Hi, we want a new table decoration for the Halloween range: a plush jumping spider on a small black base. It crouches on a hall table or a counter. When somebody claps or throws a shadow on it, its eyes light red, it hisses and it leaps at them. It has to look at the guest the whole time, and the crouched body should hide the base from above. The leap should carry it at least 60 mm forward and 40 mm up in 0.3 s, starting so soon that it's over within a second of the trigger. Ten seconds later it should be ready again, with nobody touching it. People should be able to bend all eight legs into a pose that stays.

It stands loose on the table, indoors, and mustn't fall over when it leaps. Keep the base within 100 x 190 mm, the height at the top of the leap within 260 mm and the mass within 550 g with batteries, because most of them go out by post. It runs on AA cells, four at most, behind a door that opens only with a tool. Our shops have a "try me" button on a lead with a 3.5 mm mono plug, so it needs a socket for that. Children will grab it in mid-move, and that mustn't break anything.

We sell about 30,000 a year at 30 dollars, so it has to leave the factory at about 8. A contract toy maker will build it. They sew, mould, stamp, print, die cut, cast zinc, blow mould and assemble electronics in house, and they buy turned, headed, coiled, extruded and sintered parts from the usual suppliers nearby. Can you send me a design?

# The design

**Throwing 165 g on AA cells**

The leap sets the power. I budget 135 g for the spider with its frame and 30 g for whatever carries it. At the brief's limits, lifting 165 g by 40 mm takes 0.065 J, and getting it up to speed takes about 0.02 J more. In 0.3 s that is 0.28 W. A size 130 can motor on 4.5 V gives 0.7 mN m at 6,000 rpm, or 0.44 W. Three gear stages at 85% leave 0.27 W. So a motor that throws the spider directly has nothing to spare on fresh cells and falls short on tired ones. A larger motor costs money and mass. I store the energy in springs, and let the small motor wind them slowly.

The spider must also go within a second, so it waits cocked. Something has to hold the springs and then let go. A latch with a solenoid would do it, but at 8 dollars I don't want a second actuator. A gear with teeth on only part of its rim winds the springs, and releases them when its teeth run out. One motor that turns one way does both jobs.

**Keeping its eyes on the guest**

A single swinging arm would tip the spider back by the whole stroke, and it would crouch looking at the ceiling. Two parallel links keep it level. With links of 80 mm that swing back 70°, the body moves 80 × sin 70° = 75 mm forward and 80 × (1 − cos 70°) = 53 mm up.

The links have to go 76° back, with overtravel. If their lower pivots lay level, the links would then be 14° from their dead point. With pivots 46 mm apart they would lie 46 × sin 14° = 11 mm apart, and they are 10 mm thick. So I put one pivot low, in the base, and the other 46 mm ahead and 38 mm higher, on a tower. The line between the pivots now leans forward, and the links stay at least 38° from the dead point, even 12° past upright.

**How strong the springs may be**

Cocked, the weight's moment is 0.165 × 9.81 × 0.08 × sin 70° = 0.122 N m. Two torsion springs of 1.1 mm wire give 1.15 N mm a degree each. With 20° of preload, of which 3 or 4 go as the coils settle, they give 0.20 N m, 1.6 times the weight. Stronger springs would leap faster, but they would also rock a light base harder. The springs release 0.145 J and the lift takes 0.085 J, so about 0.06 J has to be stopped. The guide link has a tail below its pivot, which lands on 6 mm of low-rebound foam in the tower. If the foam gives 3 mm, the mean force is about 20 N.

I don't want ballast in a posted product, so the cells do that work. They lie under the rear, 151 mm behind the front feet. Even if the spider's weight lies 33 mm ahead of those feet, it pulls with 140 g × 33 mm, the jackets of its leg wires included, against the cells' 69 g × 151 mm, before the rest of the base counts.

**Winding, slipping and parking**

Winding works against the springs less the weight, at most 0.09 N m. Four stages of 10:50 at module 0.5 make 625:1, which gives 0.23 N m at 58° a second. That is ample on three cells. A fourth would add 23 g and lengthen the bay by 15 mm. The base is 29.4 mm high inside, and the wheels, 25.7 mm across, use most of it.

Without a clutch, a child who holds the spider would stall the motor. It would run at about 9,400 rpm unloaded, so its stall torque is near 1.9 mN m, and the train would make that 0.6 N m. At 0.35 N m the last small pinion already carries 28 N over 4 mm of a tooth's width, about 50 MPa at its root, and acetal yields near 65. So a face-toothed slip clutch sits in the last wheel, set to about 0.35 N m. At the end of an 80 mm link that is 4.4 N.

The half gear and the drive link's sector have module 1.25 and three teeth each, 1:1. At slip they carry 0.35 / 0.01125 = 31 N. A pawl on a 16-tooth ratchet holds the springs while the motor is off, so waiting takes no motor current. A cam on the half gear works a lever switch, which cuts the motor at about 63° of winding. It coasts 3° to 9°, and the teeth let go at 84°. That margin needs no timing.

The gearbox hangs from the lid by four screwed ears. The lid also bears the drive link's pivot, so the 22.6 mm between half gear and sector doesn't depend on how the floor fits.

**A soft body on a hard frame**

A moulded carrier takes the links' upper pins, the eyes and the legs. Its hood keeps the stuffing off the links. Jointed plastic legs would need eight sets of moulded pieces. I use soft steel wire of 1.6 mm instead, one length for each pair of legs. It begins to yield at π × 1.6³ / 32 × 235 = 95 N mm. A 10 g leg, stopped at about 4 g, puts some 35 N mm on it, so it keeps its pose and still bends by hand. A broken end could pierce a child's hand, so the wire is bought with a polyurethane jacket extruded on it, 0.4 mm thick, which lies in grooves of the carrier and its clamp. At the sharpest bend that bears a leg, of 3 mm radius at the hip, the jacket pulls back with at most 100 MPa × 1.3 mm⁴ / 3 mm = 43 N mm, which makes 78 against 95. The four jackets weigh 5 g. Links and springs take only 25 g of the 30 that I allow them, so the 165 g stand. Velour sleeves, fur cuffs and sewn covers hide it all.

At 30,000 a year, moulds pay for themselves. The housings, frame and guide link are ABS with 0.5° of draft. Gears and pawl are acetal. The drive link is nylon, because it has teeth that run on acetal. Pivot pins and output shaft are headed from wire and nickel plated. Motor, cells, speaker, microphone, photocell, switches, plugs and jacketed wire are bought.

The head's four cores run up the guide link, pressed into notches in its ribs, with slack at both pivots. Cells, speaker, motor and head each have a plug that fits only its own socket. The three inputs share one kind.

**Building it and opening it again**

The gearbox is built first, on its own. The sprung drive link goes up through the shell and is pinned, then the guide link. Gearbox and board are screwed under the lid, and the carrier, with its legs on, is pinned to the links. All plugs go in from the open underside before the floor closes it with four screws. Then the body is stuffed and sewn, and cells and door go in last. So drive and electronics can be reached with a screwdriver, but eyes and leg wires only by unpicking a seam.

**Against the brief**

- Base within 100 x 190 mm: met, 85 x 188.
- Height within 260 mm: met, 230 with the legs as delivered. A leg that is bent straight up stands higher than 260; whether your limit covers that is still to be asked.
- Mass within 550 g: 478 g by estimate, to be weighed with the wider abdomen.
- Leap: met for travel. On tired cells it parks about 64° back, which still gives 72 mm forward and 45 mm up, where 60 and 40 are asked. The time, about 0.24 s, is to be tested.
- Over within a second: 20° of winding at 58° a second, plus the leap, is about 0.6 s; to be tested on tired cells.
- Ready in 10 s: one turn takes 360 / 58 = 6.2 s, and perhaps 8 on tired cells; to be tested.
- Clap, shadow, red eyes and hiss: microphone, photocell, lamps and speaker are there, but the controller and drivers that join them aren't on the model's board yet; how well they trigger and how loud it hisses is to be tested.
- Looks at the guest: met as far as the links go, which keep it level; how much the base's rocking shows is to be tested.
- Base hidden from above: missed at the two rear corners. The crouched body reaches past both ends of the base, but over the rear edge the abdomen is only 60 to 66 mm wide, and the base is 85. The abdomen must be sewn more than 85 mm wide there, for a few grams more. Over the front corners the body is about 87 mm wide and only just covers them; that is to be checked on a sewn one.
- Not falling over: to be tested. I would expect a base of 170 mm to rock by 10°, and by 20° with strong springs and the legs bent forward; it would tip at 30°. This comes of having no ballast. So the base is 18 mm longer at the front, feet included, which leaves 140 g × 33 mm against 69 g × 151 mm, where the shorter one would have 140 g × 51 mm against 69 g × 133 mm. How far the 188 mm base rocks has still to be worked out, and if it tips in the trial, weight must go in at the rear.
- Poseable legs: met by the sum above, 78 against 95 N mm. How often a wire can be bent before it breaks is to be tested. A broken end could pierce a child's hand; whether the jacket holds it back is to be tested too.
- AA cells and door: met, three cells of the four allowed, and a screw.
- Shop button: to be tested with your plug. The body comes down to about 25 mm above the lid, and a straight plug and its lead need more. So the 3.5 mm mono socket is in the rear wall, in a well that a slide in the mould forms. It is sunk there, because its neck would add 3 mm to the 188.
- Grabbing: the clutch is there for it, but its torque depends on friction and is to be tested. It doesn't guard against a sideways pull; what that does to links, pins and tower isn't worked out yet.
- 8 dollars: not costed; parts, moulds and sewing have to be priced before release. One motor, the wire legs and the moulded train serve it.

Two weak spots remain. The pinion teeth have little in hand when the clutch slips: they yield at about 0.35 × 65 / 50 = 0.45 N m, so the clutch spring must be chosen to keep every clutch below that. The three input plugs can be swapped; that harms nothing, but only the final trial shows it, so the board must be marked with each lead's colour.

The model still lacks the wider abdomen and the board's circuit. To be done next:

1. Try the leap at its worst; this holds up release.
2. Bend jacketed wires until they break, and see whether an end comes through the jacket; this holds it up too.
3. Cut a new abdomen pattern that still meets the waist and the carrier's rim, in time for that leap; this holds it up as well.
4. Lay out the circuit and write its program; until then no trigger can be tried.

design.py (build123d, millimetres) builds the pieces and their assembly, and ends with product, the parts list, where each made piece names the folder of its shop programs. Its other words: bodies: what moves as one, the first standing still; joins: how the copies of a body hold; joints: a tree, each at 0 in the pose drawn; stops: copies that meet at the end of a range; loops: pins that close a linkage; couples: gears, screws, belts and cables; followers: pushed along until they touch; springs: their two ends; cables: drawn only; order: each copy with the way it comes from, and how far; show: about six seconds of the product at work; limbs: a latch, tab or flap that bends as part of its piece; yearly: how many are made in a year; spec: the ratings, loads, sizes and flows of such a product; drives: what moves each axis; tools: tool points with their payload. Part 1 of 3:

FILE: design.py
"""Tabletop a plush spider that springs throw forward on two links, and a geared motor winds back."""

import functools
import math
import random

from build123d import *


# x runs across the base and the spider looks toward -y. It stands at the end of its lunge.

# Moulding and fastening
DRAFT = 0.5
SLOPE = math.tan(math.radians(DRAFT))
WALL, SEAT_L = 1.8, 2.2
SCREW_D, SCREW_L = 2.6, 8  # tapping screws
PILOT_D, CLEAR_D, BOSS_D = 2, 2.9, 5.2

# Base
BASE_W, BASE_L, BASE_H, BASE_R, BASE_EDGE = 85, 188, 34, 2.5, 1.2
BASE_MID = -9  # y of its middle: the front reaches 18 mm further than the rear, against tipping
PAD_D, PAD_T = 8, 1  # foot pads
PADS = [(s * x, y) for x, y in ((27.5, -97), (35.5, 69.5)) for s in (1, -1)]
FLOOR_Z, LID_Z = PAD_T + WALL, BASE_H - WALL  # the room inside lies between these
FLOOR_PLAY = 0.2
BASE_SCREWS = [(x, y) for x in (36, -36) for y in (78.5, -96.5)]
WELL_D, WELL_Z = 6, 21  # wells for those screws
NOTCH_Y, NOTCH_R = 13, 5.5
HOLE_D, HOLE_PITCH = 2.2, 7
GRILLE = [(20.2, 24.5, 4), (26.2, 21, 4), (32.2, 17.5, 3), (38.2, 14, 4)]  # x, first y and count of each row
SPEAKER_AT, MIC_AT = (26, 36.5), (-31, -43)
JACK_AT, JACK_WELL_D, JACK_PANEL = (10, 80.2, 25.3), 13, 1.5  # in the rear wall, above the cell bay; the well takes a standard 8 mm socket
HARNESS_AT, PLUG_WAY = (-29, -25), (5.4, 10.6)  # a slot that the head's plug passes

# Linkage: a parallelogram, with pivots as (y, z)
LINK_L, STROKE, OVERTRAVEL, OVERSHOOT = 80, 70, 6, 12  # the links swing back by stroke and overtravel, and forward into the stop pad
A1, A4 = (8, 40.1), (-38, 78)
A2, A3 = (A1[0], A1[1] + LINK_L), (A4[0], A4[1] + LINK_L)
LINK_W, LINK_T, LINK_RIB, LINK_WEB = 16, 10, 1.5, 2
EYE_D, EYE_PLAY, SADDLE_PLAY, SADDLE_T = 7.5, 0.2, 0.2, 1.4  # the links' upper ends; saddles hold them and the arbors in line for their pins
TAIL_L, TAIL_BACK = 29, 2  # the guide link's tail is cut back for the stop pad
NOTCH_W, NOTCH_DEPTH, NOTCH_STAGGER = 1.9, 4.5, 1.4  # the harness is pressed into staggered notches in three of the guide link's ribs
PIN_D, PIN_HEAD_D, PIN_HEAD_T = 3, 5, 1
PIN_TIGHT, PIN_RUN, KNURL_L, LEAD_IN = 2.95, 3.15, 2, 0.4
TOWER_W, TOWER_Y, TOWER_TOP, TOWER_SILL, TOWER_GAP = 22.4, (-46, -28), 85, 46, 16.4
TOWER_BLEND = [(1.8, 0), (0.45, 0.75), (-0.35, 2.4)]  # round its foot: how far out, how high
GUSSET_X, GUSSET_T, GUSSET_TOP = 4.5, 1.4, 62  # two gussets tie the tower to the spring housing
STOP_W, STOP_H, STOP_T, STOP_Z = 14, 12, 6, 56  # a pad of slow, low-rebound foam, which the lunge squeezes to half
HOUSING_X = (13, 23)
HOUSING = [(-13, BASE_H), (-11.5, 45.4), (-8, 48.8), (13, 48.8), (18.5, 43.4), (19.5, BASE_H)]  # (y, z)
HOUSING_ROOM = [(-11.4, LID_Z), (-9.8, 44.6), (-7.3, 47), (12.3, 47), (16.8, 42.6), (17.9, LID_Z)]
SHROUD_Y = A1[0] - LINK_T / 2 / math.cos(math.radians(OVERSHOOT)) - (HOUSING[2][1] - A1[1]) * math.tan(math.radians(OVERSHOOT))  # up to here the housing covers the gears
SLOT_Y, SECTOR_SLOT = 14.4, (7.6, 19.8)  # the rear end of the link's slot; width and rear end of the sector's
REST_X, REST_Y = 5.5, (21, 28)  # two ribs that the drive link lands on when a hand presses the spider down

# Cocked, the springs give 1.6 times the weight's moment, and no more. The lunge takes 0.24 s. It would rock a light base of 170 mm by 10 degrees, of the 30 that would tip it, so the front is longer.
# Two torsion springs of 1.15 N mm a degree each
SPRING_WIRE, SPRING_R, SPRING_PITCH, SPRING_TURNS, SPRING_PRELOAD = 1.1, 5, 1.45, 6, 20
SPRING_X, SPRING_LEG, SPRING_HOOK, SPRING_TAIL = 8.9, 14, 110, 3
ARBOR_D, ARBOR_X, ARBOR_SADDLE_X = 7.5, 20.8, 19.7
PEG_D, PEG_X, PEG_UP = 4, 12.2, 28

# Gearbox. Its pieces are drawn with X along the base's y, Y upward and Z along the base's x, about the output shaft.
OUTPUT_AT = (A1[0], (FLOOR_Z + LID_Z) / 2)
MODULE, PINION_TEETH, WHEEL_TEETH, SHIFT, BACKLASH = 0.5, 10, 50, 0.3, 0.04
CENTRES = MODULE * (PINION_TEETH + WHEEL_TEETH) / 2  # under load the play of the bores adds 0.1
STAGES = 4
MOTOR_X = -STAGES * CENTRES
WHEEL_B, WHEEL_HUB_D, PINION_B = 2.5, 7.2, 5.5
GEARS = [(-3 * CENTRES, 0), (-2 * CENTRES, -3.5), (-CENTRES, -7)]  # X of each compound gear, and Z where its wheel meets its pinion
SHAFT_D, SHAFT_L, SHAFT_Z, SHAFT_RUN, SHAFT_BOSS_D, END_PLAY = 2, 26, -15.5, 2.12, 4, 0.2
MOTOR_Z, MOTOR_PINION_Z, PINION_BORE = -3.5, -1, 1.94
BOX_X, BOX_H, BOX_R, BOX_WALL = (MOTOR_X - 12, 20.7), LID_Z - FLOOR_Z, 3, 1.2
BOX_FLOOR, BOX_RIM, BOX_END = -15.3, 10, 1.6
BOX_SCREWS = [(x, y) for x in (MOTOR_X - 8.7, 17.4) for y in (11.3, -11.3)]
CUP_FLOOR, CLUTCH_CUP_D, SADDLE_X = -28.6, 19, 7.8
BOX_WINDOW = (21, -4)  # the sector's way in: its length, and the Z where it begins
# Four ears screw the gearbox to the lid that bears the link's pivot, so that the last mesh keeps its centres. Two lie beside the tower, which they stiffen.
EARS, EAR_Z = [(-22, -27), (-22, 24.3), (17.2, -27), (17.2, 21.5)], LID_Z - 7  # (x, y) on the base, and the height of their seats
EAR_W, EAR_T, EAR_END, EAR_CHEEK, EAR_CHEEK_H = 8.4, 2, 3.2, 1.3, 4.5
BOX_GUIDES, BOX_GUIDE = (-12, 7), (1.2, 5, 6)  # ribs under the lid at both ends of the gearbox: x; thickness, length, height
# Half gear and sector have three teeth each, so a link that was held and meshes late is still let go before its stop.
SECTOR_MODULE, SECTOR_TEETH, SECTOR_BACKLASH = 1.25, 18, 0.1  # both wheels, were they whole
SECTOR_KEPT, SECTOR_B, SECTOR_FIRST = 3, 6, -83
SECTOR_POINT = (1.1, 0.4)  # its teeth are pointed, so that none lands on a tip: how far the idle and the driven flank are cut back
HALF_B, HALF_FIRST, HALF_HUB_D = 7, 73, 7.6
HALF_ADDENDA = [1, 1, 0.4]  # the leading tooth is short: it passes the resting sector's second tooth and takes its first 1.4 deep
# The cam lifts the park switch's lever and lets it down a steep flank. When the spider is picked up and the clutch slips backward, that flank lifts the lever again.
CAM_R, CAM_DWELL, CAM_FLANK, CAM_DROP = 5.8, 14, 18, 56  # where the drop begins, in degrees of winding
PARK_AT, PARK_TURN, PARK_TIP, COVER_HOLE = (11.8, -4.6), 10, 7.8, (16.3, -4.3)  # the switch's place, turned about the shaft; the angle of its pressed lever's tip
PARK_RIB = (11.6, -7.8)
OUTPUT_Z, OUTPUT_B = -11.6, 4
RATCHET_D, RATCHET_TEETH, RATCHET_DEPTH, RATCHET_Z, RATCHET_DROP = 18, 16, 0.9, -15, 66.5  # the clutch's play puts the ratchet 3 degrees ahead, so the pawl drops as the motor is cut
HEX_AF, HEX_TIGHT, HEX_SEAT, JOURNAL_D, JOURNAL_RUN, COLLAR_D, COLLAR_T = 4, 3.93, 6.5, 3, 3.15, 6, 1  # 20 MPa on the flats when the clutch slips
COLLAR_Z = OUTPUT_Z + OUTPUT_B - COLLAR_T
NECK_D, SHOULDER_Z = 3.2, (-3.8, -2.5)  # the third wheel passes the neck, and the half gear is pressed up to the shoulder
HALF_MIDDLE = (SHOULDER_Z[1] + BOX_RIM - END_PLAY) / 2
# Slip clutch: the disc is fast on the hexagon, and the output gear slides on its round hub against the spring's 42 N. It lets go at about 0.35 N m.
DISC_T, DISC_HUB_D, DISC_HUB_Z, DISC_PLAY = 1.5, 7.6, -16.2, 0.25
CROWN_R, CROWN_TEETH, CROWN_H, CROWN_FLANK = (4.6, 6.4), 8, 0.7, 33
CROWN_Z = COLLAR_Z - DISC_T - CROWN_H
CLUTCH_WIRE, CLUTCH_D, CLUTCH_COILS, CLUTCH_FITTED, CLUTCH_FREE = 1.2, 10.4, 3, 8.6, 13.2
CLUTCH_Z = RATCHET_Z - CLUTCH_FITTED
WASHER_D, WASHER_T, CLIP_GROOVE, CLIP_T = 12, 1, 2.3, 0.6
PAWL_AT, PAWL_POST_D, PAWL_B, PAWL_TIP = (12.2, 9.3), 3, 2.4, 75  # the tip's angle on the ratchet
PAWL_HUB_D, LEAF_L, LEAF_T, LEAF_PRELOAD = 5.2, 17, 0.8, 0.3  # its leaf spring bears on the case

# Cell bay for three AA cells (IEC LR6)
CELL_D, CELL_L, CELL_PITCH = 14.3, 50.3, 15
BAY_X, BAY_Y, BAY_TOP = (-29, 27), 54.3, 17.5
BAY_MID, BAY_W = sum(BAY_X) / 2, 3 * CELL_PITCH
CELL_Z = 10.1
DOOR_T, DOOR_LAP, DOOR_SLIDE, DOOR_PLAY = 1.5, 1, 1.8, 0.2
DOOR_SCREW, DOOR_EAR, DOOR_TAB_W, DOOR_TAB_X = (33, 52), 8, 20, -34.4
DOOR_Z = PAD_T + DOOR_T
CONTACT_T, CONTACT_W, CONTACT_H, CONTACT_Z, CONTACT_SLOT = 0.3, 13.6, 14.8, 2.55, 1.1
TONGUE_W, TONGUE_GAP, TONGUE_ROOT, TONGUE_R, TONGUE_ANGLE, TONGUE_FREE = 6, 0.8, 1.6, 1.2, 18, 7  # 3 N on a usual cell, and still 1 N on the shortest, of 49.2
TONGUE_RELIEF, TAG_W, TAG_L, TAG_R, TAG_HOLE, TAG_PLAY = 0.4, 3, 3.5, 1.2, 1.2, 0.1
TAG_TOP = BAY_TOP + WALL + TAG_PLAY - CONTACT_Z
PIP_GAP, PIP_RIB = 6.6, (1.5, 4, 9)  # only a cell's pip passes between the ribs at a plus tongue: thickness, reach from the wall, height
SIGN, SIGN_X = (5, 1.2, 0.3), 17  # plus and minus are sunk in the bay's roof

# Board. It hangs under the lid, with its sockets and switch toward the open underside.
BOARD_AT, BOARD_W, BOARD_L, BOARD_T, BOARD_R, BOARD_Z = (27.2, -38), 26, 64, 1.6, 1, 16.1
BOARD_SCREWS, BOARD_POSTS = [(-9, -28), (7, 28)], [(7.5, -23.3), (-9, 24)]
SWITCH_AT, SWITCH_HOLE = (0, -21), 1.6
SOCKETS = {"battery": (9.5, 19), "demo": (9.5, 10), "microphone": (9.5, -6), "head": (9.5, -17), "speaker": (-9.5, 19), "park": (-9.5, 10), "motor": (-9.5, -19)}
# Cells, speaker, motor and head each have a plug of their own, by series or ways. The three inputs share the two-way PH and its pin-out: signal, ground.
OWN_PLUGS = {"battery": ("EH", 2), "speaker": ("ZH", 2), "motor": ("PH", 3), "head": ("PH", 4)}
SOCKET_PITCH, SOCKET_ENDS = {"PH": 2, "EH": 2.5, "ZH": 1.5}, {"PH": 1.9, "EH": 2.5, "ZH": 1.5}  # JST PH, EH and ZH
SOCKET_W, SOCKET_H = {"PH": 4.5, "EH": 3.8, "ZH": 3.5}, {"PH": 6, "EH": 6, "ZH": 4.5}
PLUG_H, SOCKET_HOLE = {"PH": 8, "EH": 8.1, "ZH": 5.6}, {"PH": 0.75, "EH": 1, "ZH": 0.73}

# The spider is drawn in a frame of its own: z = 0 is its belly, which rears up at the front.
SPIDER = Pos(0, -100, 147) * Rot(-8, 0, 0)
CLOTH, FUR_BACK = 1, 0.25  # velour, and the fur's knitted backing
TUFT_WALL, RUFFLE = 0.28, 0.13  # a tuft's wall, and how far it may lean off the nap
WAIST_Y, BROW_Y = -26, -99
THORAX = [(BROW_Y, 32.5, 24, 25.3), (-93, 39, 23, 34), (-84, 42, 22, 39.5), (-72, 43, 22, 41), (-60, 43.5, 22, 41), (-48, 45, 23, 43), (-32, 45, 24, 43.5), (-18, 43, 25, 46.3)]  # y, half width, height of the widest line, half height
THORAX_TUFTS, THORAX_PILE = (34, 21), (3, 5.5)
SEAM_Z = 22  # below this seam, behind the legs' cuffs, the flanks are velour, which can be pierced for the legs
FACE_AT, FACE_SIZE, FACE_LAP = (-92, 24), (35, 21, 27), 2
ABDOMEN_AT, ABDOMEN_TILT, ABDOMEN_HANG, ABDOMEN_W = (66, 25), 74, 7, 119  # its middle behind the waist; its axis; how far it hangs down
HANG = Pos(0, WAIST_Y, 0) * Rot(-ABDOMEN_HANG, 0, 0)
ABDOMEN = [(-58, 0), (-50, 49), (-28, 81), (0, 89), (22, 79), (43, 61), (60, 39), (69, 20), (72, 0)]  # along its axis, half its length there
EYE_X, EYE_Y, EYE_Z, LAMP_D = 15, -105, 31, 5
SENSOR_Z, SENSOR_Y, SENSOR_HOLE, SENSOR_DEPTH = 17, -110.5, 3, 8
FANG_X, FANG_Z, FANG_L, FANG_D, FANG_TIP_D = 13, 8, 16, 10, 6

# Legs: all are equally long. A hand bends them any way, by up to 90 degrees, and their soft wire keeps the bend; they stand in four poses.
LEG_L, LEG_D, FOOT_D, KNEE_L, KNEE_R = 156, 11.6, 7.4, 24, (26, 40)
POSES = {"reaching": (62, 72, 16), "arched": (39, 74, 15), "drooping": (39, 17, 50), "hooked": (61, 36, 40)}  # thigh, bend above the knee cuff, bend below it
LEGS = {  # (side, pair): pose, x of the hip, hip to sleeve, swing forward, lift, roll, sleeve inside the body
    (1, 0): ("reaching", 20, 10, 69, 15, 8, 14), (1, 1): ("reaching", 20, 14, 48, 15, -5, 18),
    (1, 2): ("hooked", 29, 4, 34, 11, -10, 12), (1, 3): ("arched", 36, 3, -4, 33, -42, 6),
    (-1, 0): ("drooping", 20, 7, 34, -9, -26, 11), (-1, 1): ("hooked", 36, 3, 23, -2, -7, 2),
    (-1, 2): ("hooked", 22, 19, 21, 0, -2, 2), (-1, 3): ("hooked", 35, 6, 29, 10, -47, 3)}
BROW_LEG = (1, 0)  # it leaves by the seam between face and flank
OPENING_D, OPENING_L, SLIT_W = 11, 24, 3  # each leg leaves by a hole, which is slit to the nearer seam and sewn shut round it
WIRE_D, WIRE_Z, WIRE_Y, WIRE_VEE, WIRE_BEND_R, WIRE_LOOP_R = 1.6, 8, (-73, -57, -41, -25), 20, 3, 1.6
JACKET_D = 2.4  # the wire is bought in a tough jacket, which is to hold back a broken end
CUFF = [(-16.4, LEG_D / 2), (-15, LEG_D / 2), (-12.5, 8), (-9.5, 9.6), (-6.5, 10.2), (-3.5, 10), (0, 9.2), (3.5, 9.2), (6.5, 9.8), (9.5, 9.6), (12.5, 8), (15, LEG_D / 2), (16.4, LEG_D / 2)]  # along, radius of the backing
CUFF_TUFTS, CUFF_PILE, CUFF_ROOT = 22, (2.8, 6.8), 14  # the root cuff's middle, from the body

# Carrier, leg clamp and eye holder
DECK_W, DECK_Y, DECK_R, DECK_Z = 36, (-98, 25), 8, WIRE_Z - WIRE_D / 2
HOOD_W, HOOD_TOP, HOOD_FOOT, HOOD_LEAD_IN = 22.4, 26, -20, 0.8  # deck and hood reach down to the belly, where they are cut off
HOOD = [(-2, HOOD_FOOT), (119.8, HOOD_FOOT), (119.6, -3), (87, -2), (66, 28), (51, 28), (-1.5, DECK_Z)]  # (y, z)
HOOD_ROOM = [(-2, HOOD_FOOT - 1), (118.2, HOOD_FOOT - 1), (118, -4.8), (86, -3.8), (65, 26.2), (51.4, 26.2), (-2, DECK_Z - WALL)]
FLANGE_W, FLANGE_Y = 35, (17, 117.6, 121.8)  # the belly is glued to it: its front end, rear corners and rear tip
CLAMP_W, CLAMP_Y, CLAMP_T, CLAMP_GAP = 32, (-84, -19), 3, 0.2
CLAMP_SCREWS = [(x, y) for x in (10, -10) for y in (-68.5, -36.5)]
HOLDER_Y, HOLDER_T, HOLDER_W, HOLDER_BARB, HOLDER_TUBE_D = -93, 2, 14, 0.5, 8.2
BRACE_X, BRACE_T, BRACES = 10, 1.5, [(1, 8.3, 26), (-1, 2.4, 17)]  # the holder slides down between braces behind and before it: side, foot and top
TUBES = [((s * EYE_X, EYE_Z), EYE_Y - 2.2, EYE_Y - 1, 6, LAMP_D + 0.1) for s in (1, -1)]  # place, front end, shoulder, bore behind and before it
TUBES += [((0, SENSOR_Z), SENSOR_Y, SENSOR_Y + SENSOR_DEPTH - 2, LAMP_D + 0.3, LAMP_D - 0.8)]
DECK_HOLE, BELLY_SLOT_W, BELLY_SLOT_Y = (0, -88), 25, (3.5, 145.6)  # the links' slot, from the waist

# Bought units
MOTOR_D, MOTOR_FLATS, MOTOR_L, MOTOR_CAP, MOTOR_TABS, MOTOR_SHAFT_L, MOTOR_BOSS_D, MOTOR_BOSS_H = 20.1, 15.1, 25, 5, 3, 9, 6.1, 1.6  # size 130
MOTOR_TAB_X = 6.6
SPEAKER_D, SPEAKER_H, SPEAKER_RIM, SPEAKER_TRAY, SPEAKER_FLOOR, SPEAKER_CUP = 28, 5, 2, 2.6, 22, 13.5
MIC_D, MIC_H, MIC_PITCH = 6, 2.9, 2.2
JACK_SIZE, JACK_NECK_D, JACK_NECK_L, JACK_TAGS = (9, 10.5, 10), 6, 4.5, (3.6, -5.4)  # takes a 3.5 mm plug
SWITCH_SIZE, SWITCH_LEVER, SWITCH_TRAVEL, SWITCH_PITCH = (12.7, 6.9, 8), (4, 3, 7), 4, 4.7
SWITCH_SEAT, SWITCH_WELL = BOARD_Z - SWITCH_SIZE[2] - 0.3, (9, 15)
PARK_SIZE, PARK_BELOW, PARK_HOLES, PARK_HINGE, PARK_LIFT, PARK_REACH, PARK_PITCH = (12.8, 6.5, 5.8), 1.5, 6.5, (-5.4, 5.3), 12.5, 10.8, 5.08
PHOTOCELL_T, LEAD_L, LEAD_PITCH = 2, 4, 2.54
CORE_D = 0.9  # stranded 28 AWG

UP, DOWN = (Align.CENTER, Align.CENTER, Align.MIN), (Align.CENTER, Align.CENTER, Align.MAX)
ACROSS = Plane.YZ.location  # turns a piece's Z onto the base's x
PARK_PLACE = Rot(0, 0, PARK_TURN) * Pos(*PARK_AT) * Rot(0, 0, 90)  # in the gearbox
JACK_PLACE = Pos(*JACK_AT) * Rot(DRAFT - 90, 0, 0) * Rot(0, 0, 90)  # square to the drafted rear wall


# Features that the pieces share


def polar(r, angle):
    return r * math.cos(math.radians(angle)), r * math.sin(math.radians(angle))


def boss(at, d, z0, z1, mode=Mode.ADD, slope=SLOPE):
    """A round, drafted boss that stands on z0 and is d across at its tip z1."""
    high = abs(z1 - z0)
    add(Solid.make_cone(d / 2 + slope * high, d / 2, high, Plane((*at, z0), z_dir=(0, 0, z1 - z0))), mode=mode)


def bore(at, d, z0, z1, lead_in=0.0):
    """A hole from its mouth z0 to z1. A deep one is drafted as far as a plain seat at its far end."""
    mouth, deep = Plane((*at, z0), z_dir=(0, 0, z1 - z0)), abs(z1 - z0)
    drafted = deep - SEAT_L if deep > SEAT_L + 1.2 else 0
    add(Solid.make_cylinder(d / 2, deep, mouth), mode=Mode.SUBTRACT)
    if drafted:
        add(Solid.make_cone(d / 2 + SLOPE * drafted, d / 2, drafted, mouth), mode=Mode.SUBTRACT)
    if lead_in:
        add(Solid.make_cone(d / 2 + SLOPE * drafted + lead_in, d / 2 + SLOPE * drafted - 0.1, lead_in + 0.1, mouth), mode=Mode.SUBTRACT)


def rib(xs, ys, z0, z1, mode=Mode.ADD):
    """A drafted block that stands on z0, where it spans xs and ys, and narrows toward z1."""
    (x0, x1), (y0, y1) = sorted(xs), sorted(ys)
    rings = [Wire.make_polygon([(x0 + e, y0 + e, z), (x1 - e, y0 + e, z), (x1 - e, y1 - e, z), (x0 + e, y1 - e, z)]) for z, e in ((z0, 0), (z1, SLOPE * abs(z1 - z0)))]
    add(Solid.make_loft(rings, ruled=True), mode=mode)


def span(middle, size):
    return middle - size / 2, middle + size / 2


def side_shape(profile, half, z):
    """A (y, z) profile between two drafted sides, which lie half from the middle at height z."""
    low, high = min(p[1] for p in profile) - 1, max(p[1] for p in profile) + 1
    with BuildPart() as shape:
        with BuildSketch(Plane.YZ):
            Polygon(*profile, align=None)
        extrude(amount=half + 2, both=True)
        with BuildSketch(Plane.XZ):
            Polygon(*[(s * (half + SLOPE * (z - h)), h) for s, h in ((-1, low), (1, low), (1, high), (-1, high))], align=None)
        extrude(amount=BASE_L, both=True, mode=Mode.INTERSECT)
    return shape.part


def pin_way(at, half, side, beyond=1):
    """The seat of a pivot pin in one cheek, whose outer face lies half from the middle. The pin enters at -x, by a lead-in."""
    outward = Plane((0, *at), z_dir=(side, 0, 0))
    seat, r = Solid.make_cylinder(PIN_TIGHT / 2, half + beyond, outward), PIN_TIGHT / 2
    lead_in = [Solid.make_cone(r - 0.1, r + LEAD_IN + 0.1, LEAD_IN + 0.2, outward.offset(half - LEAD_IN - 0.1)), Solid.make_cylinder(r + LEAD_IN + 0.1, beyond, outward.offset(half + 0.1))]
    return seat if side > 0 else seat + lead_in


def cross_hole(at, half):
    """The seats of a pivot pin in two cheeks."""
    for side in (1, -1):
        add(pin_way(at, half, side), mode=Mode.SUBTRACT)


def saddles(at, d, xs, roof):
    """Two seats, each of two ribs that hang from a roof. A link's round ends lie in them until its pin is in, and then turn clear of them."""
    with BuildPart(mode=Mode.PRIVATE) as seats:
        for side in (1, -1):
            for way in (1, -1):
                rib([side * x for x in xs], span(at[0] + way * (d / 2 - 0.8), SADDLE_T), roof, at[1] + d / 2 - 1.2)
        add(Solid.make_cylinder(d / 2 + SADDLE_PLAY, BASE_W, Plane((-BASE_W / 2, *at), z_dir=(1, 0, 0))), mode=Mode.SUBTRACT)
    add(seats.solids())


def fin(profile, x, thick, z):
    """A drafted rib with a (y, z) profile, which stands at x and is so thick at height z."""
    add(Pos(x, 0) * side_shape(profile, thick / 2, z))


def teeth(module, count, angles, shift=0.0, backlash=BACKLASH, addenda=None, point=None):
    """A wheel's root circle with involute teeth of 20 degrees at the given angles. With point, both flanks are cut back so far to a pointed tip."""
    pressure, pitch = math.radians(20), module * count / 2
    base, root = pitch * math.cos(pressure), pitch - (1.25 - shift) * module
    involute = lambda a: math.tan(a) - a
    thick = module * (math.pi / 2 + 2 * shift * math.tan(pressure)) - backlash
    half = lambda r: math.degrees(thick / 2 / pitch + involute(pressure) - involute(math.acos(min(1, base / r))))
    edges, start = [], max(base, root)
    for k, angle in enumerate(angles):
        tip = pitch + module * (shift + (addenda[k] if addenda else 1))
        radii = [[start + (tip - cut - start) * (i / 4) ** 1.5 for i in range(5)] for cut in point or (0, 0)]
        rising, falling = ([Vector(*polar(r, angle + s * half(r))) for r in flank] for s, flank in zip((-1, 1), radii))
        crest = [rising[-1], *[Vector(*polar(tip, angle))] * bool(point), falling[-1]]
        after = angles[k + 1] if k + 1 < len(angles) else angles[0] + 360
        feet = [Vector(*polar(root, a)) for a in (angle - half(start), angle + half(start), (angle + after) / 2, after - half(start))]
        edges += [Edge.make_spline(rising), *map(Edge.make_line, crest, crest[1:]), Edge.make_spline(falling[::-1]), Edge.make_three_point_arc(*feet[1:])]
        if start > root:
            edges += [Edge.make_line(feet[0], rising[0]), Edge.make_line(falling[0], feet[1])]
    return Face(Wire(edges))


def pinion_outline():
    return teeth(MODULE, PINION_TEETH, [k * 360 / PINION_TEETH for k in range(PINION_TEETH)], SHIFT)


def wheel_outline():
    return teeth(MODULE, WHEEL_TEETH, [(k + 0.5) * 360 / WHEEL_TEETH for k in range(WHEEL_TEETH)], -SHIFT)


def recess(inner_d, outer_d, z0, z1):
    """A ring-shaped recess that cores a wheel out, from its face z0 down to z1."""
    with BuildSketch(Plane.XY.offset(z0)) as ring:
        Circle(outer_d / 2)
        Circle(inner_d / 2, mode=Mode.SUBTRACT)
    extrude(ring.sketch, amount=z1 - z0, mode=Mode.SUBTRACT)


def bent(corners, radii):
    """A centre line through the corners, with a bend of its own radius at each inner one."""
    edges, here = [], corners[0]
    for before, corner, after, r in zip(corners, corners[1:], corners[2:], radii):
        come, go = (corner - before).normalized(), (after - corner).normalized()
        cut = r * math.tan(math.radians(come.get_angle(go)) / 2)
        if (corner - come * cut - here).length > 0.01:
            edges.append(Edge.make_line(here, corner - come * cut))
        here = corner + go * cut
        edges.append(Edge.make_tangent_arc(corner - come * cut, come, here))
    return Wire([*edges, Edge.make_line(here, corners[-1])])


def rod(path, d):
    """Round stock along a centre line."""
    with BuildPart() as stock:
        with BuildSketch(Plane(path @ 0, z_dir=path % 0)):
            Circle(d / 2)
        sweep(path=path, is_frenet=True)
    return stock.part


# Base


def link_gap():
    """The drive link's way through the spring housing, which opens upward and to the rear."""
    with BuildPart() as gap:
        rib(span(0, 2 * (HOUSING_X[0] + SLOPE * 20)), (SHROUD_Y, BASE_L / 4), LID_Z + 20, LID_Z)
    return gap.part


@functools.cache
def shell_room():
    """All that is hollow under the lid."""
    with BuildPart() as room:
        add(side_shape(HOUSING_ROOM, HOUSING_X[1] - WALL, BASE_H))
        add(link_gap(), mode=Mode.SUBTRACT)
        with BuildSketch(Plane.XY.offset(PAD_T)):
            with Locations((0, BASE_MID)):
                RectangleRounded(BASE_W - 2 * WALL, BASE_L - 2 * WALL, BASE_R - 1.5)
        extrude(amount=LID_Z - PAD_T, taper=DRAFT)
        with Locations((*SPEAKER_AT, LID_Z)):
            Cylinder(SPEAKER_D / 2 - SPEAKER_RIM, 0.5, align=UP)  # frees the cone
        with Locations(Location((BASE_W / 2, NOTCH_Y, PAD_T), (0, 90, 0))):
            Cylinder(NOTCH_R, 4 * WALL)
    return room.part


def stop_wall():
    """Front face and top of the tower's rear wall, which the guide link lies on at the end of its overtravel."""
    behind, lean = TAIL_BACK + STOP_T, math.radians(90 - STROKE - OVERTRAVEL)
    return A4[0] + behind - SLOPE * (STOP_Z - BASE_H), A4[1] + (behind + SLOPE * (A4[1] - STOP_Z)) * math.tan(lean) - LINK_T / 2 / math.cos(lean)


SHELL_PINS = [(A1, HOUSING_X[1] - SLOPE * (A1[1] - BASE_H)), (A4, TOWER_W / 2 - SLOPE * (A4[1] - BASE_H))]  # pivot, and half the width there


def on_board(at):
    return BOARD_AT[0] + at[0], BOARD_AT[1] + at[1]


@functools.cache
def make_base_shell():
    front, rear = TOWER_Y
    wall_y, wall_top = stop_wall()
    with BuildPart() as shell:
        with BuildSketch(Plane.XY.offset(PAD_T)):
            with Locations((0, BASE_MID)):
                RectangleRounded(BASE_W, BASE_L, BASE_R)
        extrude(amount=BASE_H - PAD_T, taper=DRAFT)
        fillet(shell.edges().group_by(Axis.Z)[-1], BASE_EDGE)
        add(side_shape(HOUSING, HOUSING_X[1], BASE_H) - link_gap())
        add(shell_room(), mode=Mode.SUBTRACT)
        rib(span(0, 2 * HOUSING_X[0] + 0.6), (SHROUD_Y - 1, SLOT_Y), BASE_H, LID_Z, Mode.SUBTRACT)
        rib(span(0, SECTOR_SLOT[0]), (A1[0], SECTOR_SLOT[1]), BASE_H, LID_Z, Mode.SUBTRACT)
        saddles(A1, ARBOR_D, (ARBOR_SADDLE_X, HOUSING_X[1] - 1), HOUSING_ROOM[2][1] + 0.3)

        # Tower: two cheeks, a low sill in front and the stop wall behind
        tower = [(front, BASE_H), (rear, BASE_H), (rear - 0.5, TOWER_TOP - 6), (rear - 5.5, TOWER_TOP), (front + 4.5, TOWER_TOP), (front + 0.5, TOWER_TOP - 4)]
        with BuildPart(mode=Mode.PRIVATE) as cheeks:
            add(side_shape(tower, TOWER_W / 2, BASE_H))
            rib(span(0, TOWER_GAP + 2 * SLOPE * (TOWER_TOP - BASE_H)), (front - 2, rear + 2), TOWER_TOP, BASE_H, Mode.SUBTRACT)
            with BuildSketch(Plane.XZ.offset(-rear)):  # lead-in for the guide link
                Polygon(*[(s * (TOWER_GAP / 2 + x), TOWER_TOP + z) for s, x, z in ((-1, 0, -2), (1, 0, -2), (1, 1.2, 0), (-1, 1.2, 0))], align=None)
            extrude(amount=rear - front, mode=Mode.SUBTRACT)
        add(cheeks.part)
        with BuildPart(mode=Mode.PRIVATE) as blend:
            for out, high in TOWER_BLEND:
                with BuildSketch(Plane.XY.offset(BASE_H + high)), Locations((0, (front + rear) / 2)):
                    Rectangle(TOWER_W + 2 * out, rear - front + 2 * out)
            loft()
            rib(span(0, TOWER_GAP + 1), (front + 1, wall_y + 1), BASE_H + 3, BASE_H, Mode.SUBTRACT)
        add(blend.part)
        rib(span(0, TOWER_W - 2), (front + 0.3, front + 0.3 + WALL), BASE_H, TOWER_SILL)
        rib(span(0, TOWER_W - 2), (wall_y, wall_y + 2), BASE_H, wall_top)
        lean = math.radians(90 - STROKE - OVERTRAVEL)
        gusset = [(wall_y + 1, BASE_H), (HOUSING[0][0] + 0.8, BASE_H), (HOUSING[1][0] + 0.5, HOUSING[1][1]), (wall_y + 1, GUSSET_TOP)]
        rest = [(y, A1[1] + (y - A1[0]) * math.tan(lean) - LINK_T / 2 / math.cos(lean)) for y in REST_Y]
        for side in (1, -1):
            fin(gusset, side * GUSSET_X, GUSSET_T, BASE_H)
            fin([(REST_Y[0] - 0.2, BASE_H), *rest, (REST_Y[1] + 0.2, BASE_H)], side * REST_X, GUSSET_T, BASE_H)
        for pivot, half in SHELL_PINS:
            cross_hole(pivot, half)

        # Under the lid: screw bosses for floor, gearbox and board, and seats for speaker, microphone and socket
        for places, z in ((BASE_SCREWS, WELL_Z + WALL), (EARS, EAR_Z), (map(on_board, BOARD_SCREWS), BOARD_Z + BOARD_T)):
            for at in places:
                boss(at, BOSS_D, LID_Z, z)
                bore(at, PILOT_D, z, LID_Z, 0.3)
        for at in BOARD_POSTS:
            boss(on_board(at), 2.2, LID_Z, BOARD_Z + BOARD_T)
        thick, long, high = BOX_GUIDE
        for end, way in zip(BOX_X, (-1, 1)):
            guide = [(OUTPUT_AT[0] + end + way * y, down) for y, down in ((0.05, 0), (0.1, high - 1.5), (0.9, high), (2, high), (long, 0))]
            for x in BOX_GUIDES:
                add(Pos(x, 0, LID_Z) * Rot(0, 180, 0) * side_shape(guide, thick / 2, 0))
        for angle in (60, 150, 290):
            x, y = polar(SPEAKER_D / 2 + 1.1, angle)
            boss((SPEAKER_AT[0] + x, SPEAKER_AT[1] + y), 2, LID_Z, LID_Z - 2.5)
        boss(MIC_AT, MIC_D + 2.4, LID_Z, LID_Z - MIC_H)
        bore(MIC_AT, MIC_D + 0.1, LID_Z - MIC_H, LID_Z)
        x, y, z = JACK_AT  # a block on the rear wall, with a well that a slide forms from outside
        rib(span(x, JACK_WELL_D + 2.4), (y - SLOPE * (LID_Z - z), y + 3.8), LID_Z, z - JACK_WELL_D / 2 - 1.2)
        add(JACK_PLACE * Pos(0, 0, JACK_PANEL) * Solid.make_cone(JACK_WELL_D / 2, JACK_WELL_D / 2 + 5 * SLOPE, 5), mode=Mode.SUBTRACT)
        add(JACK_PLACE * Pos(0, 0, -1) * Solid.make_cylinder(JACK_NECK_D / 2 + 0.1, JACK_PANEL + 2), mode=Mode.SUBTRACT)

        with BuildSketch(Plane.XY.offset(BASE_H)):
            with Locations(*[(x, y + k * HOLE_PITCH) for x, y, count in GRILLE for k in range(count)], MIC_AT):
                Circle(HOLE_D / 2)
            with Locations(MIC_AT), PolarLocations(HOLE_PITCH, 6):
                Circle(HOLE_D / 2)
            with Locations(HARNESS_AT):
                RectangleRounded(*PLUG_WAY, 0.5)
        extrude(amount=-WALL, mode=Mode.SUBTRACT)
    return shell.part


def door_outline(play=0.0, slide=0.0):
    """The battery door with its tab and ear; with play and slide, the rebate that takes it."""
    left, right = BAY_X[0] - DOOR_LAP, BAY_X[1] + DOOR_LAP
    fields = [((left, right), span(BAY_Y, BAY_W + 2 * DOOR_LAP)), ((DOOR_TAB_X, right), span(BAY_Y, DOOR_TAB_W)), ((left, DOOR_SCREW[0] + DOOR_EAR / 2), span(DOOR_SCREW[1], DOOR_EAR))]
    with BuildSketch() as outline:
        for (x0, x1), (y0, y1) in fields:
            with Locations((x0 - play, y0 - play)):
                RectangleRounded(x1 - x0 + 2 * play + slide, y1 - y0 + 2 * play, 0.5 + play, align=(Align.MIN, Align.MIN))
    return outline.sketch


@functools.cache
def floor_hollows():
    """What opens to the underside of the floor: cell bay, door rebate, screw wells and the switch's well."""
    x, y = on_board(SWITCH_AT)
    with BuildPart() as hollows:
        extrude(Plane.XY.offset(PAD_T) * door_outline(DOOR_PLAY, DOOR_SLIDE), amount=DOOR_T)
        grow = 2 * SLOPE * (BAY_TOP - DOOR_Z)
        rib(span(BAY_MID, BAY_X[1] - BAY_X[0] + grow), span(BAY_Y, BAY_W + grow), DOOR_Z, BAY_TOP)
        for at in BASE_SCREWS:
            boss(at, WELL_D, PAD_T, WELL_Z)
        rib(span(x, SWITCH_WELL[0]), span(y, SWITCH_WELL[1]), PAD_T, SWITCH_SEAT - 1.4)
    return hollows.part


@functools.cache
def make_base_floor():
    x, y = on_board(SWITCH_AT)
    with BuildPart() as floor:
        with BuildSketch(Plane.XY.offset(PAD_T)):
            with Locations((0, BASE_MID)):
                RectangleRounded(BASE_W - 2 * (WALL + FLOOR_PLAY), BASE_L - 2 * (WALL + FLOOR_PLAY), BASE_R - 1)
            with Locations((BASE_W / 2 - WALL, NOTCH_Y)):
                Circle(NOTCH_R, mode=Mode.SUBTRACT)
        extrude(amount=WALL)
        extrude(Plane.XY.offset(FLOOR_Z) * door_outline(1.6, DOOR_SLIDE), amount=DOOR_T)  # ledge over the rebate
        rib(span(BAY_MID, BAY_X[1] - BAY_X[0] + 2 * WALL), span(BAY_Y, BAY_W + 2 * WALL), FLOOR_Z, BAY_TOP + WALL)
        for at in BASE_SCREWS:
            boss(at, WELL_D + 2.2, FLOOR_Z, WELL_Z + WALL)
        rib((BASE_SCREWS[2][0], BAY_X[0] - 1), (BASE_SCREWS[2][1] - 3.5, BAY_Y + BAY_W / 2 + WALL - 0.1), FLOOR_Z, BAY_TOP)
        rib(span(x, SWITCH_WELL[0] + 3), span(y, SWITCH_WELL[1] + 3), FLOOR_Z, SWITCH_SEAT)
        boss(DOOR_SCREW, BOSS_D - 0.6, FLOOR_Z, DOOR_Z + 7)
        add(floor_hollows(), mode=Mode.SUBTRACT)
        for at in BASE_SCREWS:
            bore(at, CLEAR_D, WELL_Z, WELL_Z + WALL)
        bore(DOOR_SCREW, 1.75, DOOR_Z, DOOR_Z + 7)
        rib(span(x, SWITCH_LEVER[1] + 1), span(y, SWITCH_LEVER[0] + SWITCH_TRAVEL + 1), SWITCH_SEAT, PAD_T, Mode.SUBTRACT)
        rib((DOOR_TAB_X - 2.5, BAY_X[0] - WALL - 0.1), span(BAY_Y, DOOR_TAB_W + 4), FLOOR_Z + DOOR_T, FLOOR_Z, Mode.SUBTRACT)  # the door's tab hooks over the floor here
        rib((DOOR_TAB_X - DOOR_PLAY, BAY_X[0] - WALL - 0.2), span(BAY_Y, DOOR_TAB_W + 2 * DOOR_PLAY), FLOOR_Z, DOOR_Z, Mode.SUBTRACT)

        # In the bay: ridges between the cells, and at each end the posts that keep the contacts against the wall
        for side in (1, -1):
            rib(span(BAY_MID, 36), span(BAY_Y + side * CELL_PITCH / 2, 1.2), BAY_TOP, BAY_TOP - 3)
        for end, way in zip(BAY_X, (1, -1)):
            for k in (-1.5, -0.5, 0.5, 1.5):
                rib((end + way * CONTACT_SLOT, end + way * (CONTACT_SLOT + 1.3)), span(BAY_Y + k * CELL_PITCH, 3.2), BAY_TOP, BAY_TOP - 6)
            rib((end - way * 0.5, end + way * (CONTACT_SLOT + 0.6)), span(BAY_Y - way * CELL_PITCH / 2, 1.1), BAY_TOP, BAY_TOP - 5.5)
            for k in (-1, 0.5):  # slots for the tags
                rib((end, end + way * CONTACT_SLOT), span(BAY_Y + way * k * CELL_PITCH, TAG_W + 0.6), BAY_TOP, BAY_TOP + WALL, Mode.SUBTRACT)

        # Polarity: two ribs at each plus tongue keep a reversed cell off it, and signs show the way
        thick, reach, high = PIP_RIB
        for k in (-1, 0, 1):
            row, way = BAY_Y + k * CELL_PITCH, 1 if k else -1
            end = BAY_X[way < 0]
            for side in (1, -1):
                rib((end + way * CONTACT_SLOT, end + way * reach), span(row + side * (PIP_GAP + thick) / 2, thick), BAY_TOP, BAY_TOP - high)
            long, wide, deep = SIGN
            with BuildSketch(Plane.XY.offset(BAY_TOP)):
                with Locations((BAY_MID, row)), GridLocations(2 * SIGN_X, 0, 2, 1):
                    Rectangle(long, wide)
                with Locations((BAY_MID - way * SIGN_X, row)):
                    Rectangle(wide, long)
            extrude(amount=deep, mode=Mode.SUBTRACT)
    return floor.part


def make_battery_door():
    with BuildPart() as door:
        extrude(Plane.XY.offset(PAD_T) * door_outline(), amount=DOOR_T)
        with BuildSketch(Plane.XZ.offset(-BAY_Y)):
            step = [(1.3, DOOR_Z), (1.3, FLOOR_Z + 1.5), (-1.6, FLOOR_Z + 1.5), (-1.6, FLOOR_Z + 0.5), (-1.2, FLOOR_Z + DOOR_PLAY), (0, FLOOR_Z + DOOR_PLAY), (0, DOOR_Z)]
            Polygon(*[(DOOR_TAB_X + x, z) for x, z in step], align=None)
        extrude(amount=DOOR_TAB_W / 2 - 1, both=True)
        bore(DOOR_SCREW, 2.4, PAD_T, DOOR_Z, 0.9)  # countersunk
    return door.part


def make_foot_pad():
    with BuildPart() as pad:
        Cylinder(PAD_D / 2, PAD_T, align=UP)
    return pad.part


def make_stop_pad():
    with BuildPart() as pad:
        with BuildSketch():
            RectangleRounded(STOP_W, STOP_H, 1)
        extrude(amount=STOP_T)
    return pad.part


def tongue_length():
    """The straight part of a contact's tongue, whose tip lies on the end of the cell."""
    angle, reach = math.radians(TONGUE_ANGLE), (BAY_X[1] - BAY_X[0] - CELL_L) / 2
    return (reach - CONTACT_T - TONGUE_R * (1 - math.cos(angle))) / math.sin(angle)


TONGUE_WINDOW = tongue_length() + 0.5 + TONGUE_GAP


def tongues(cells):
    return [(k - (cells - 1) / 2) * CELL_PITCH for k in range(cells)]


TAG_FLAT = TAG_TOP - TAG_R + math.pi / 2 * (TAG_R + CONTACT_T / 2) + TAG_L


def contact(cells, folded=True):
    """A plate with a sprung tongue for each cell. Its tag passes the bay's roof and is folded over it, which keeps it in; a lead is soldered in the tag's hole."""
    middles = [(x, TONGUE_ROOT) for x in tongues(cells)]
    bend_at = (TAG_TOP - TAG_R, CONTACT_T + TAG_R)
    with BuildPart() as plate:
        with BuildSketch() as flat:
            Rectangle(CONTACT_W + (cells - 1) * CELL_PITCH, CONTACT_H, align=(Align.CENTER, Align.MIN))
            fillet(flat.vertices(), 0.5)
            Rectangle(TAG_W, bend_at[0], align=(Align.CENTER, Align.MIN))
            with Locations(*middles):
                Rectangle(TONGUE_W + 2 * TONGUE_GAP, TONGUE_WINDOW, align=(Align.CENTER, Align.MIN), mode=Mode.SUBTRACT)
                with GridLocations(TONGUE_W + TONGUE_GAP, 0, 2, 1):
                    Rectangle(TONGUE_GAP, 2 * TONGUE_RELIEF, mode=Mode.SUBTRACT)
        extrude(amount=CONTACT_T)
        with BuildSketch(Plane.YZ):
            with BuildLine():
                if folded:
                    tag = PolarLine(CenterArc(bend_at, TAG_R + CONTACT_T / 2, -90, 90) @ 1, TAG_L, 90)
                else:
                    tag = Line((bend_at[0], CONTACT_T / 2), (TAG_FLAT, CONTACT_T / 2))
            trace(line_width=CONTACT_T)
        extrude(amount=TAG_W / 2, both=True)
        eye = Plane.YZ.from_local_coords(tag @ 1 - (tag % 1) * TAG_W / 2)
        with Locations(Location(eye, (90 * folded, 0, 0))):
            Cylinder(TAG_HOLE / 2, 2 * CONTACT_T, mode=Mode.SUBTRACT)
        for x, y in middles:
            with BuildSketch(Plane.YZ.offset(x)):
                with BuildLine():
                    bend = CenterArc((y, CONTACT_T + TONGUE_R), TONGUE_R + CONTACT_T / 2, -90, TONGUE_ANGLE)
                    PolarLine(bend @ 1, tongue_length(), TONGUE_ANGLE)
                trace(line_width=CONTACT_T)
            extrude(amount=TONGUE_W / 2, both=True)
    return plate.part


def make_terminal_contact():
    return contact(1)


def make_bridge_contact():
    return contact(2)


def plug_kind(socket):
    """A socket's series and its count of ways."""
    return OWN_PLUGS.get(socket, ("PH", 2))


def socket_pins(socket):
    """Where a socket's pins stand on the board."""
    (x, y), (series, count) = SOCKETS[socket], plug_kind(socket)
    return [(x, y + (k - (count - 1) / 2) * SOCKET_PITCH[series]) for k in range(count)]


def make_board():
    with BuildPart() as board:
        with BuildSketch():
            RectangleRounded(BOARD_W, BOARD_L, BOARD_R)
            with Locations(*BOARD_SCREWS):
                Circle(CLEAR_D / 2, mode=Mode.SUBTRACT)
            for socket in SOCKETS:
                with Locations(*socket_pins(socket)):
                    Circle(SOCKET_HOLE[plug_kind(socket)[0]] / 2, mode=Mode.SUBTRACT)
            with Locations(SWITCH_AT), GridLocations(0, SWITCH_PITCH, 1, 3):
                Circle(SWITCH_HOLE / 2, mode=Mode.SUBTRACT)
        extrude(amount=BOARD_T)
    return board.part


# Gearbox


def box_outline(inset=0.0):
    with BuildSketch() as outline:
        with Locations((sum(BOX_X) / 2, 0)):
            RectangleRounded(BOX_X[1] - BOX_X[0] - 2 * inset, BOX_H - 2 * inset, BOX_R - inset)
    return outline.sketch


def motor_outline(more=0.0):
    with BuildSketch() as outline:
        Circle(MOTOR_D / 2 + more)
        Rectangle(2 * MOTOR_D, MOTOR_FLATS + 2 * more, mode=Mode.INTERSECT)
    return outline.sketch


def ears(wall):
    """The ears on the gearbox's wall at that Z: a slotted seat between two cheeks."""
    top, way = EAR_Z - OUTPUT_AT[1], math.copysign(1, wall)
    for z, y in (at for at in EARS if at[0] * wall > 0):
        x, end, grow = y - OUTPUT_AT[0], z + way * EAR_END, 2 * SLOPE * abs(z - wall)
        with BuildPart(mode=Mode.PRIVATE) as ear:
            rib(span(x, EAR_W), span(top - EAR_T / 2, EAR_T + grow), wall, end)
            for side in (1, -1):
                middle = x + side * (EAR_W - EAR_CHEEK - 0.1) / 2
                rings = [Wire.make_polygon([(middle + s * thick / 2, top - h, at) for s, h in ((-1, 1), (1, 1), (1, deep), (-1, deep))])
                         for at, thick, deep in ((wall, EAR_CHEEK, EAR_T + EAR_CHEEK_H), (end, EAR_CHEEK - 0.2, EAR_T + 0.3))]
                add(Solid.make_loft(rings, ruled=True))
            with BuildSketch(Plane.XZ.offset(-top - 1)):
                with Locations((x, z)):
                    Circle(CLEAR_D / 2)
                    Polygon(*[(s * (CLEAR_D / 2 + e), way * out) for s, e, out in ((-1, 0, 0), (1, 0, 0), (1, 0.1, EAR_END + 1), (-1, 0.1, EAR_END + 1))][::int(way)], align=None)
            extrude(amount=EAR_T + 2, mode=Mode.SUBTRACT)
        add(ear.part)


@functools.cache
def gearbox_room():
    """All that is hollow in the gearbox case, as seen from its open side."""
    with BuildPart() as room:
        extrude(Plane.XY.offset(BOX_RIM) * box_outline(BOX_WALL), amount=BOX_FLOOR - BOX_RIM, taper=DRAFT)
        extrude(Pos(MOTOR_X, 0, BOX_FLOOR) * motor_outline(0.15), amount=CUP_FLOOR - BOX_FLOOR, taper=DRAFT)
        boss((0, 0), CLUTCH_CUP_D, BOX_FLOOR, CUP_FLOOR, slope=2 * SLOPE)
        rib(span(0, BOX_WINDOW[0]), (BOX_H / 2 - 2 * BOX_WALL, BOX_H / 2 + 1), BOX_RIM, BOX_WINDOW[1])
    return room.part

@functools.cache
def make_gearbox_case():
    back, end = BOX_FLOOR - BOX_END, CUP_FLOOR - BOX_END
    with BuildPart() as case:
        extrude(Plane.XY.offset(BOX_RIM) * box_outline(), amount=back - BOX_RIM, taper=DRAFT)
        extrude(Pos(MOTOR_X, 0, back) * motor_outline(1.45), amount=end - back, taper=DRAFT)
        boss((0, 0), CLUTCH_CUP_D + 2.6, back, end, slope=2 * SLOPE)
        add(gearbox_room(), mode=Mode.SUBTRACT)
        ears(back)
        rib(span(MOTOR_X, 2 * MOTOR_TAB_X + 2.4), span(0, MOTOR_BOSS_D + 0.2), end, CUP_FLOOR, Mode.SUBTRACT)  # for the motor's bearing and tags
        with BuildPart(mode=Mode.PRIVATE) as cradle:  # it holds the can on its flats and its rounds, and so the pinion in mesh
            for x in (-SADDLE_X, 0, SADDLE_X):
                for side in (1, -1):
                    rib(span(MOTOR_X + x, 1.2), (side * 5, side * (BOX_H / 2 - 0.8)), BOX_FLOOR, MOTOR_Z - 2)
            extrude(Pos(MOTOR_X, 0, MOTOR_Z - 2) * motor_outline(0.1), amount=BOX_FLOOR - MOTOR_Z + 2, taper=DRAFT, mode=Mode.SUBTRACT)
        add(cradle.part)
        rib(span(PARK_RIB[0], 1.4), (PARK_RIB[1], 0.8 - BOX_H / 2), BOX_FLOOR, BOX_RIM - PARK_SIZE[2] - 0.1)  # keeps the park switch on its pins
        for x, z in GEARS:
            boss((x, 0), SHAFT_BOSS_D, BOX_FLOOR, z - PINION_B - END_PLAY, slope=2 * SLOPE)
            bore((x, 0), SHAFT_D - 0.03, z - PINION_B - END_PLAY, SHAFT_Z, 0.3)  # blind at both ends, so a loose shaft stays too
        boss((0, 0), JOURNAL_D + 2.6, CUP_FLOOR, CLUTCH_Z - WASHER_T - CLIP_T - END_PLAY, slope=2 * SLOPE)
        bore((0, 0), JOURNAL_RUN, CLUTCH_Z - WASHER_T - CLIP_T - END_PLAY, end, 0.3)
        boss(PAWL_AT, PAWL_POST_D + 1.4, BOX_FLOOR, RATCHET_Z)
        with Locations((*PAWL_AT, RATCHET_Z)):
            Cylinder(PAWL_POST_D / 2, PAWL_B + 0.5, align=UP)
        for at in BOX_SCREWS:
            toward = [math.copysign(1, v) for v in at]  # its corner
            boss(at, BOSS_D - 0.4, BOX_FLOOR, BOX_RIM)
            rib((at[0], at[0] + toward[0] * 2.7), (at[1] - toward[1] * 2.6, at[1] + toward[1] * 1.2), BOX_FLOOR, BOX_RIM)
            rib((at[0] - toward[0] * 2.6, at[0] + toward[0] * 1.2), (at[1], at[1] + toward[1] * 2.7), BOX_FLOOR, BOX_RIM)
            bore(at, PILOT_D, BOX_RIM, BOX_RIM - SCREW_L, 0.3)
            boss(at, PILOT_D + 0.3, back, BOX_RIM - SCREW_L - BOX_WALL, Mode.SUBTRACT)  # cored from behind
    return case.part


def make_gearbox_cover():
    outside = BOX_RIM + BOX_END
    with BuildPart() as cover:
        extrude(Plane.XY.offset(BOX_RIM) * box_outline(), amount=BOX_END)
        ears(outside)
        for middle in (MOTOR_X + 12, -20):  # tongues that locate it in the case
            for side in (1, -1):
                rib(span(middle - 3, 6), (side * (BOX_H / 2 - BOX_WALL - 0.05), side * (BOX_H / 2 - 2 * BOX_WALL)), BOX_RIM, BOX_RIM - 2)
        for x, z in GEARS:
            boss((x, 0), SHAFT_BOSS_D, BOX_RIM, z + WHEEL_B + END_PLAY)
            bore((x, 0), SHAFT_D + 0.04, z + WHEEL_B + END_PLAY, SHAFT_Z + SHAFT_L + END_PLAY, 0.3)
        for (_, passing), (x, z) in zip(GEARS, GEARS[1:]):  # where the wheel before passes a boss, that half of it is left out
            with Locations((x + 0.2, 0, passing + WHEEL_B + 0.8)):
                Box(SHAFT_BOSS_D, 2 * SHAFT_BOSS_D, passing - z + 1, align=(Align.MAX, Align.CENTER, Align.MAX), mode=Mode.SUBTRACT)
        for side in (1, -1):  # ribs that keep the motor in its cradle
            rib(span(MOTOR_X - 2, 6), (side * 4.6, side * 6), BOX_RIM, MOTOR_Z)
        bore((0, 0), JOURNAL_RUN, BOX_RIM, outside, 0.3)
        for side in (1, -1):  # the park switch is pushed on these
            boss(tuple((PARK_PLACE * Pos(side * PARK_HOLES / 2, 0)).position)[:2], 2.01, BOX_RIM, BOX_RIM - PARK_SIZE[2] + 1)
        for at in BOX_SCREWS:
            bore(at, CLEAR_D, BOX_RIM, outside)
        with BuildSketch(Plane.XY.offset(BOX_RIM)):
            with Locations(COVER_HOLE):
                SlotOverall(8.5, 3, rotation=90)  # the park switch's leads leave here
        extrude(amount=BOX_END, mode=Mode.SUBTRACT)
    return cover.part


def make_motor_pinion():
    with BuildPart() as pinion:
        extrude(pinion_outline(), amount=PINION_B, dir=(0, 0, 1))
        bore((0, 0), PINION_BORE, 0, PINION_B, 0.2)
    return pinion.part


def make_compound_gear():
    with BuildPart() as gear:
        extrude(wheel_outline(), amount=WHEEL_B, dir=(0, 0, 1))
        extrude(pinion_outline(), amount=PINION_B, dir=(0, 0, -1))
        recess(WHEEL_HUB_D, MODULE * WHEEL_TEETH - 5, WHEEL_B, 1.5)
        bore((0, 0), SHAFT_RUN, WHEEL_B, -PINION_B, 0.2)
    return gear.part


def crown(z, way, turn):
    """The slip clutch's face teeth, which stand on z; their sloping flanks ride over each other under overload."""
    middle = sum(CROWN_R) / 2
    mean, slant = math.pi * middle / CROWN_TEETH - 0.3, CROWN_H / math.tan(math.radians(CROWN_FLANK))
    for k in range(CROWN_TEETH):
        frame = Rot(0, 0, turn + k * 360 / CROWN_TEETH)
        ends = [Wire.make_polygon([(r, s * (mean * r / middle + e * slant) / 2, z + h) for s, e, h in ((-1, 1, 0), (1, 1, 0), (1, -1, way * CROWN_H), (-1, -1, way * CROWN_H))]) for r in CROWN_R]
        add(frame * Solid.make_loft(ends, ruled=True))


DISC_R = CROWN_R[1] + 0.4


def make_output_gear():
    face, step = OUTPUT_Z + OUTPUT_B, 360 / RATCHET_TEETH
    with BuildPart() as gear:
        extrude(Plane.XY.offset(OUTPUT_Z) * wheel_outline(), amount=OUTPUT_B, dir=(0, 0, 1))
        with BuildSketch(Plane.XY.offset(RATCHET_Z)):  # ratchet
            angles = [PAWL_TIP - RATCHET_DROP + k * step for k in range(RATCHET_TEETH)]
            Polygon(*[polar(r, a) for a in angles for r in (RATCHET_D / 2 - RATCHET_DEPTH, RATCHET_D / 2)], align=None)
        extrude(amount=OUTPUT_Z - RATCHET_Z)
        bore((0, 0), MODULE * WHEEL_TEETH - 5, face, OUTPUT_Z + 1.8)
        bore((0, 0), 2 * (DISC_R + DISC_PLAY), OUTPUT_Z + 1.8, CROWN_Z)  # the disc lies in here
        crown(CROWN_Z, 1, 0)
        recess(CLUTCH_D + 0.4, RATCHET_D - 4.4, RATCHET_Z, CROWN_Z - 1.8)
        bore((0, 0), DISC_HUB_D + DISC_PLAY, CROWN_Z, RATCHET_Z, 0.2)
    return gear.part


def hexagon_bore(middle, reach, mouth):
    """A hexagon with a plain seat about the height middle, and drafted from there as far as reach each way. The shaft enters from the side mouth, by a lead-in."""
    for way in (1, -1):
        with BuildSketch(Plane((0, 0, middle), x_dir=(1, 0, 0), z_dir=(0, 0, way)).offset(HEX_SEAT / 2), mode=Mode.PRIVATE) as hexagon:
            RegularPolygon(HEX_TIGHT / 2, 6, major_radius=False)
        extrude(hexagon.sketch, amount=reach - HEX_SEAT / 2, taper=-DRAFT, mode=Mode.SUBTRACT)
    extrude(hexagon.sketch, amount=-HEX_SEAT, mode=Mode.SUBTRACT)
    add(Solid.make_cone(HEX_CORNER + 0.1, HEX_CORNER - LEAD_IN - 0.1, LEAD_IN + 0.1, Plane((0, 0, middle + mouth * reach), z_dir=(0, 0, -mouth))), mode=Mode.SUBTRACT)


HEX_CORNER = HEX_AF / math.sqrt(3)
DISC_MIDDLE = (COLLAR_Z + DISC_HUB_Z) / 2


def make_clutch_disc():
    face = COLLAR_Z - DISC_T
    with BuildPart() as disc:
        with Locations((0, 0, face)):
            Cylinder(DISC_R, DISC_T, align=UP)
        boss((0, 0), DISC_HUB_D, face, DISC_HUB_Z)
        crown(face, -1, 180 / CROWN_TEETH)
        hexagon_bore(DISC_MIDDLE, COLLAR_Z - DISC_MIDDLE, 1)
    return disc.part


def make_clutch_spring():
    with BuildPart() as spring:
        Cylinder(CLUTCH_D / 2, CLUTCH_FITTED, align=UP)
        Cylinder(CLUTCH_D / 2 - CLUTCH_WIRE, CLUTCH_FITTED, align=UP, mode=Mode.SUBTRACT)
    return spring.part


def make_half_gear():
    step, hub_end = 360 / SECTOR_TEETH, BOX_RIM - END_PLAY
    with BuildPart() as gear:
        outline = teeth(SECTOR_MODULE, SECTOR_TEETH, [HALF_FIRST - k * step for k in range(SECTOR_KEPT)][::-1], backlash=SECTOR_BACKLASH, addenda=HALF_ADDENDA)
        extrude(Plane.XY.offset(-HALF_B / 2) * outline, amount=HALF_B, dir=(0, 0, 1))
        for side in (1, -1):
            recess(HALF_HUB_D - 0.4, SECTOR_MODULE * SECTOR_TEETH - 6.5, side * HALF_B / 2, side * 1)
        bore((0, 0), HALF_HUB_D + 1, -HALF_B / 2, SHOULDER_Z[1])
        with BuildSketch(Plane.XY.offset(1)):  # hub with the cam for the park switch: ramp, dwell and flank
            hub, edge = HALF_HUB_D / 2, PARK_TURN + PARK_TIP - CAM_DROP
            foot, ramp = edge - CAM_FLANK, edge + CAM_DWELL + math.degrees(math.acos(hub / CAM_R))
            with BuildLine():
                Line(polar(hub, foot), polar(CAM_R, edge))
                CenterArc((0, 0), CAM_R, edge, CAM_DWELL)
                Line(polar(CAM_R, edge + CAM_DWELL), polar(hub, ramp))
                CenterArc((0, 0), hub, ramp, 360 + foot - ramp)
            make_face()
        extrude(amount=hub_end - 1, taper=DRAFT)
        hexagon_bore(HALF_MIDDLE, hub_end - HALF_MIDDLE, -1)
    return gear.part


SHAFT_ENDS = (CUP_FLOOR - BOX_END + END_PLAY, BOX_RIM + BOX_END - END_PLAY)
SHAFT_HEXES = [(DISC_HUB_Z - 0.8, COLLAR_Z), (SHOULDER_Z[1], BOX_RIM - 0.8)]
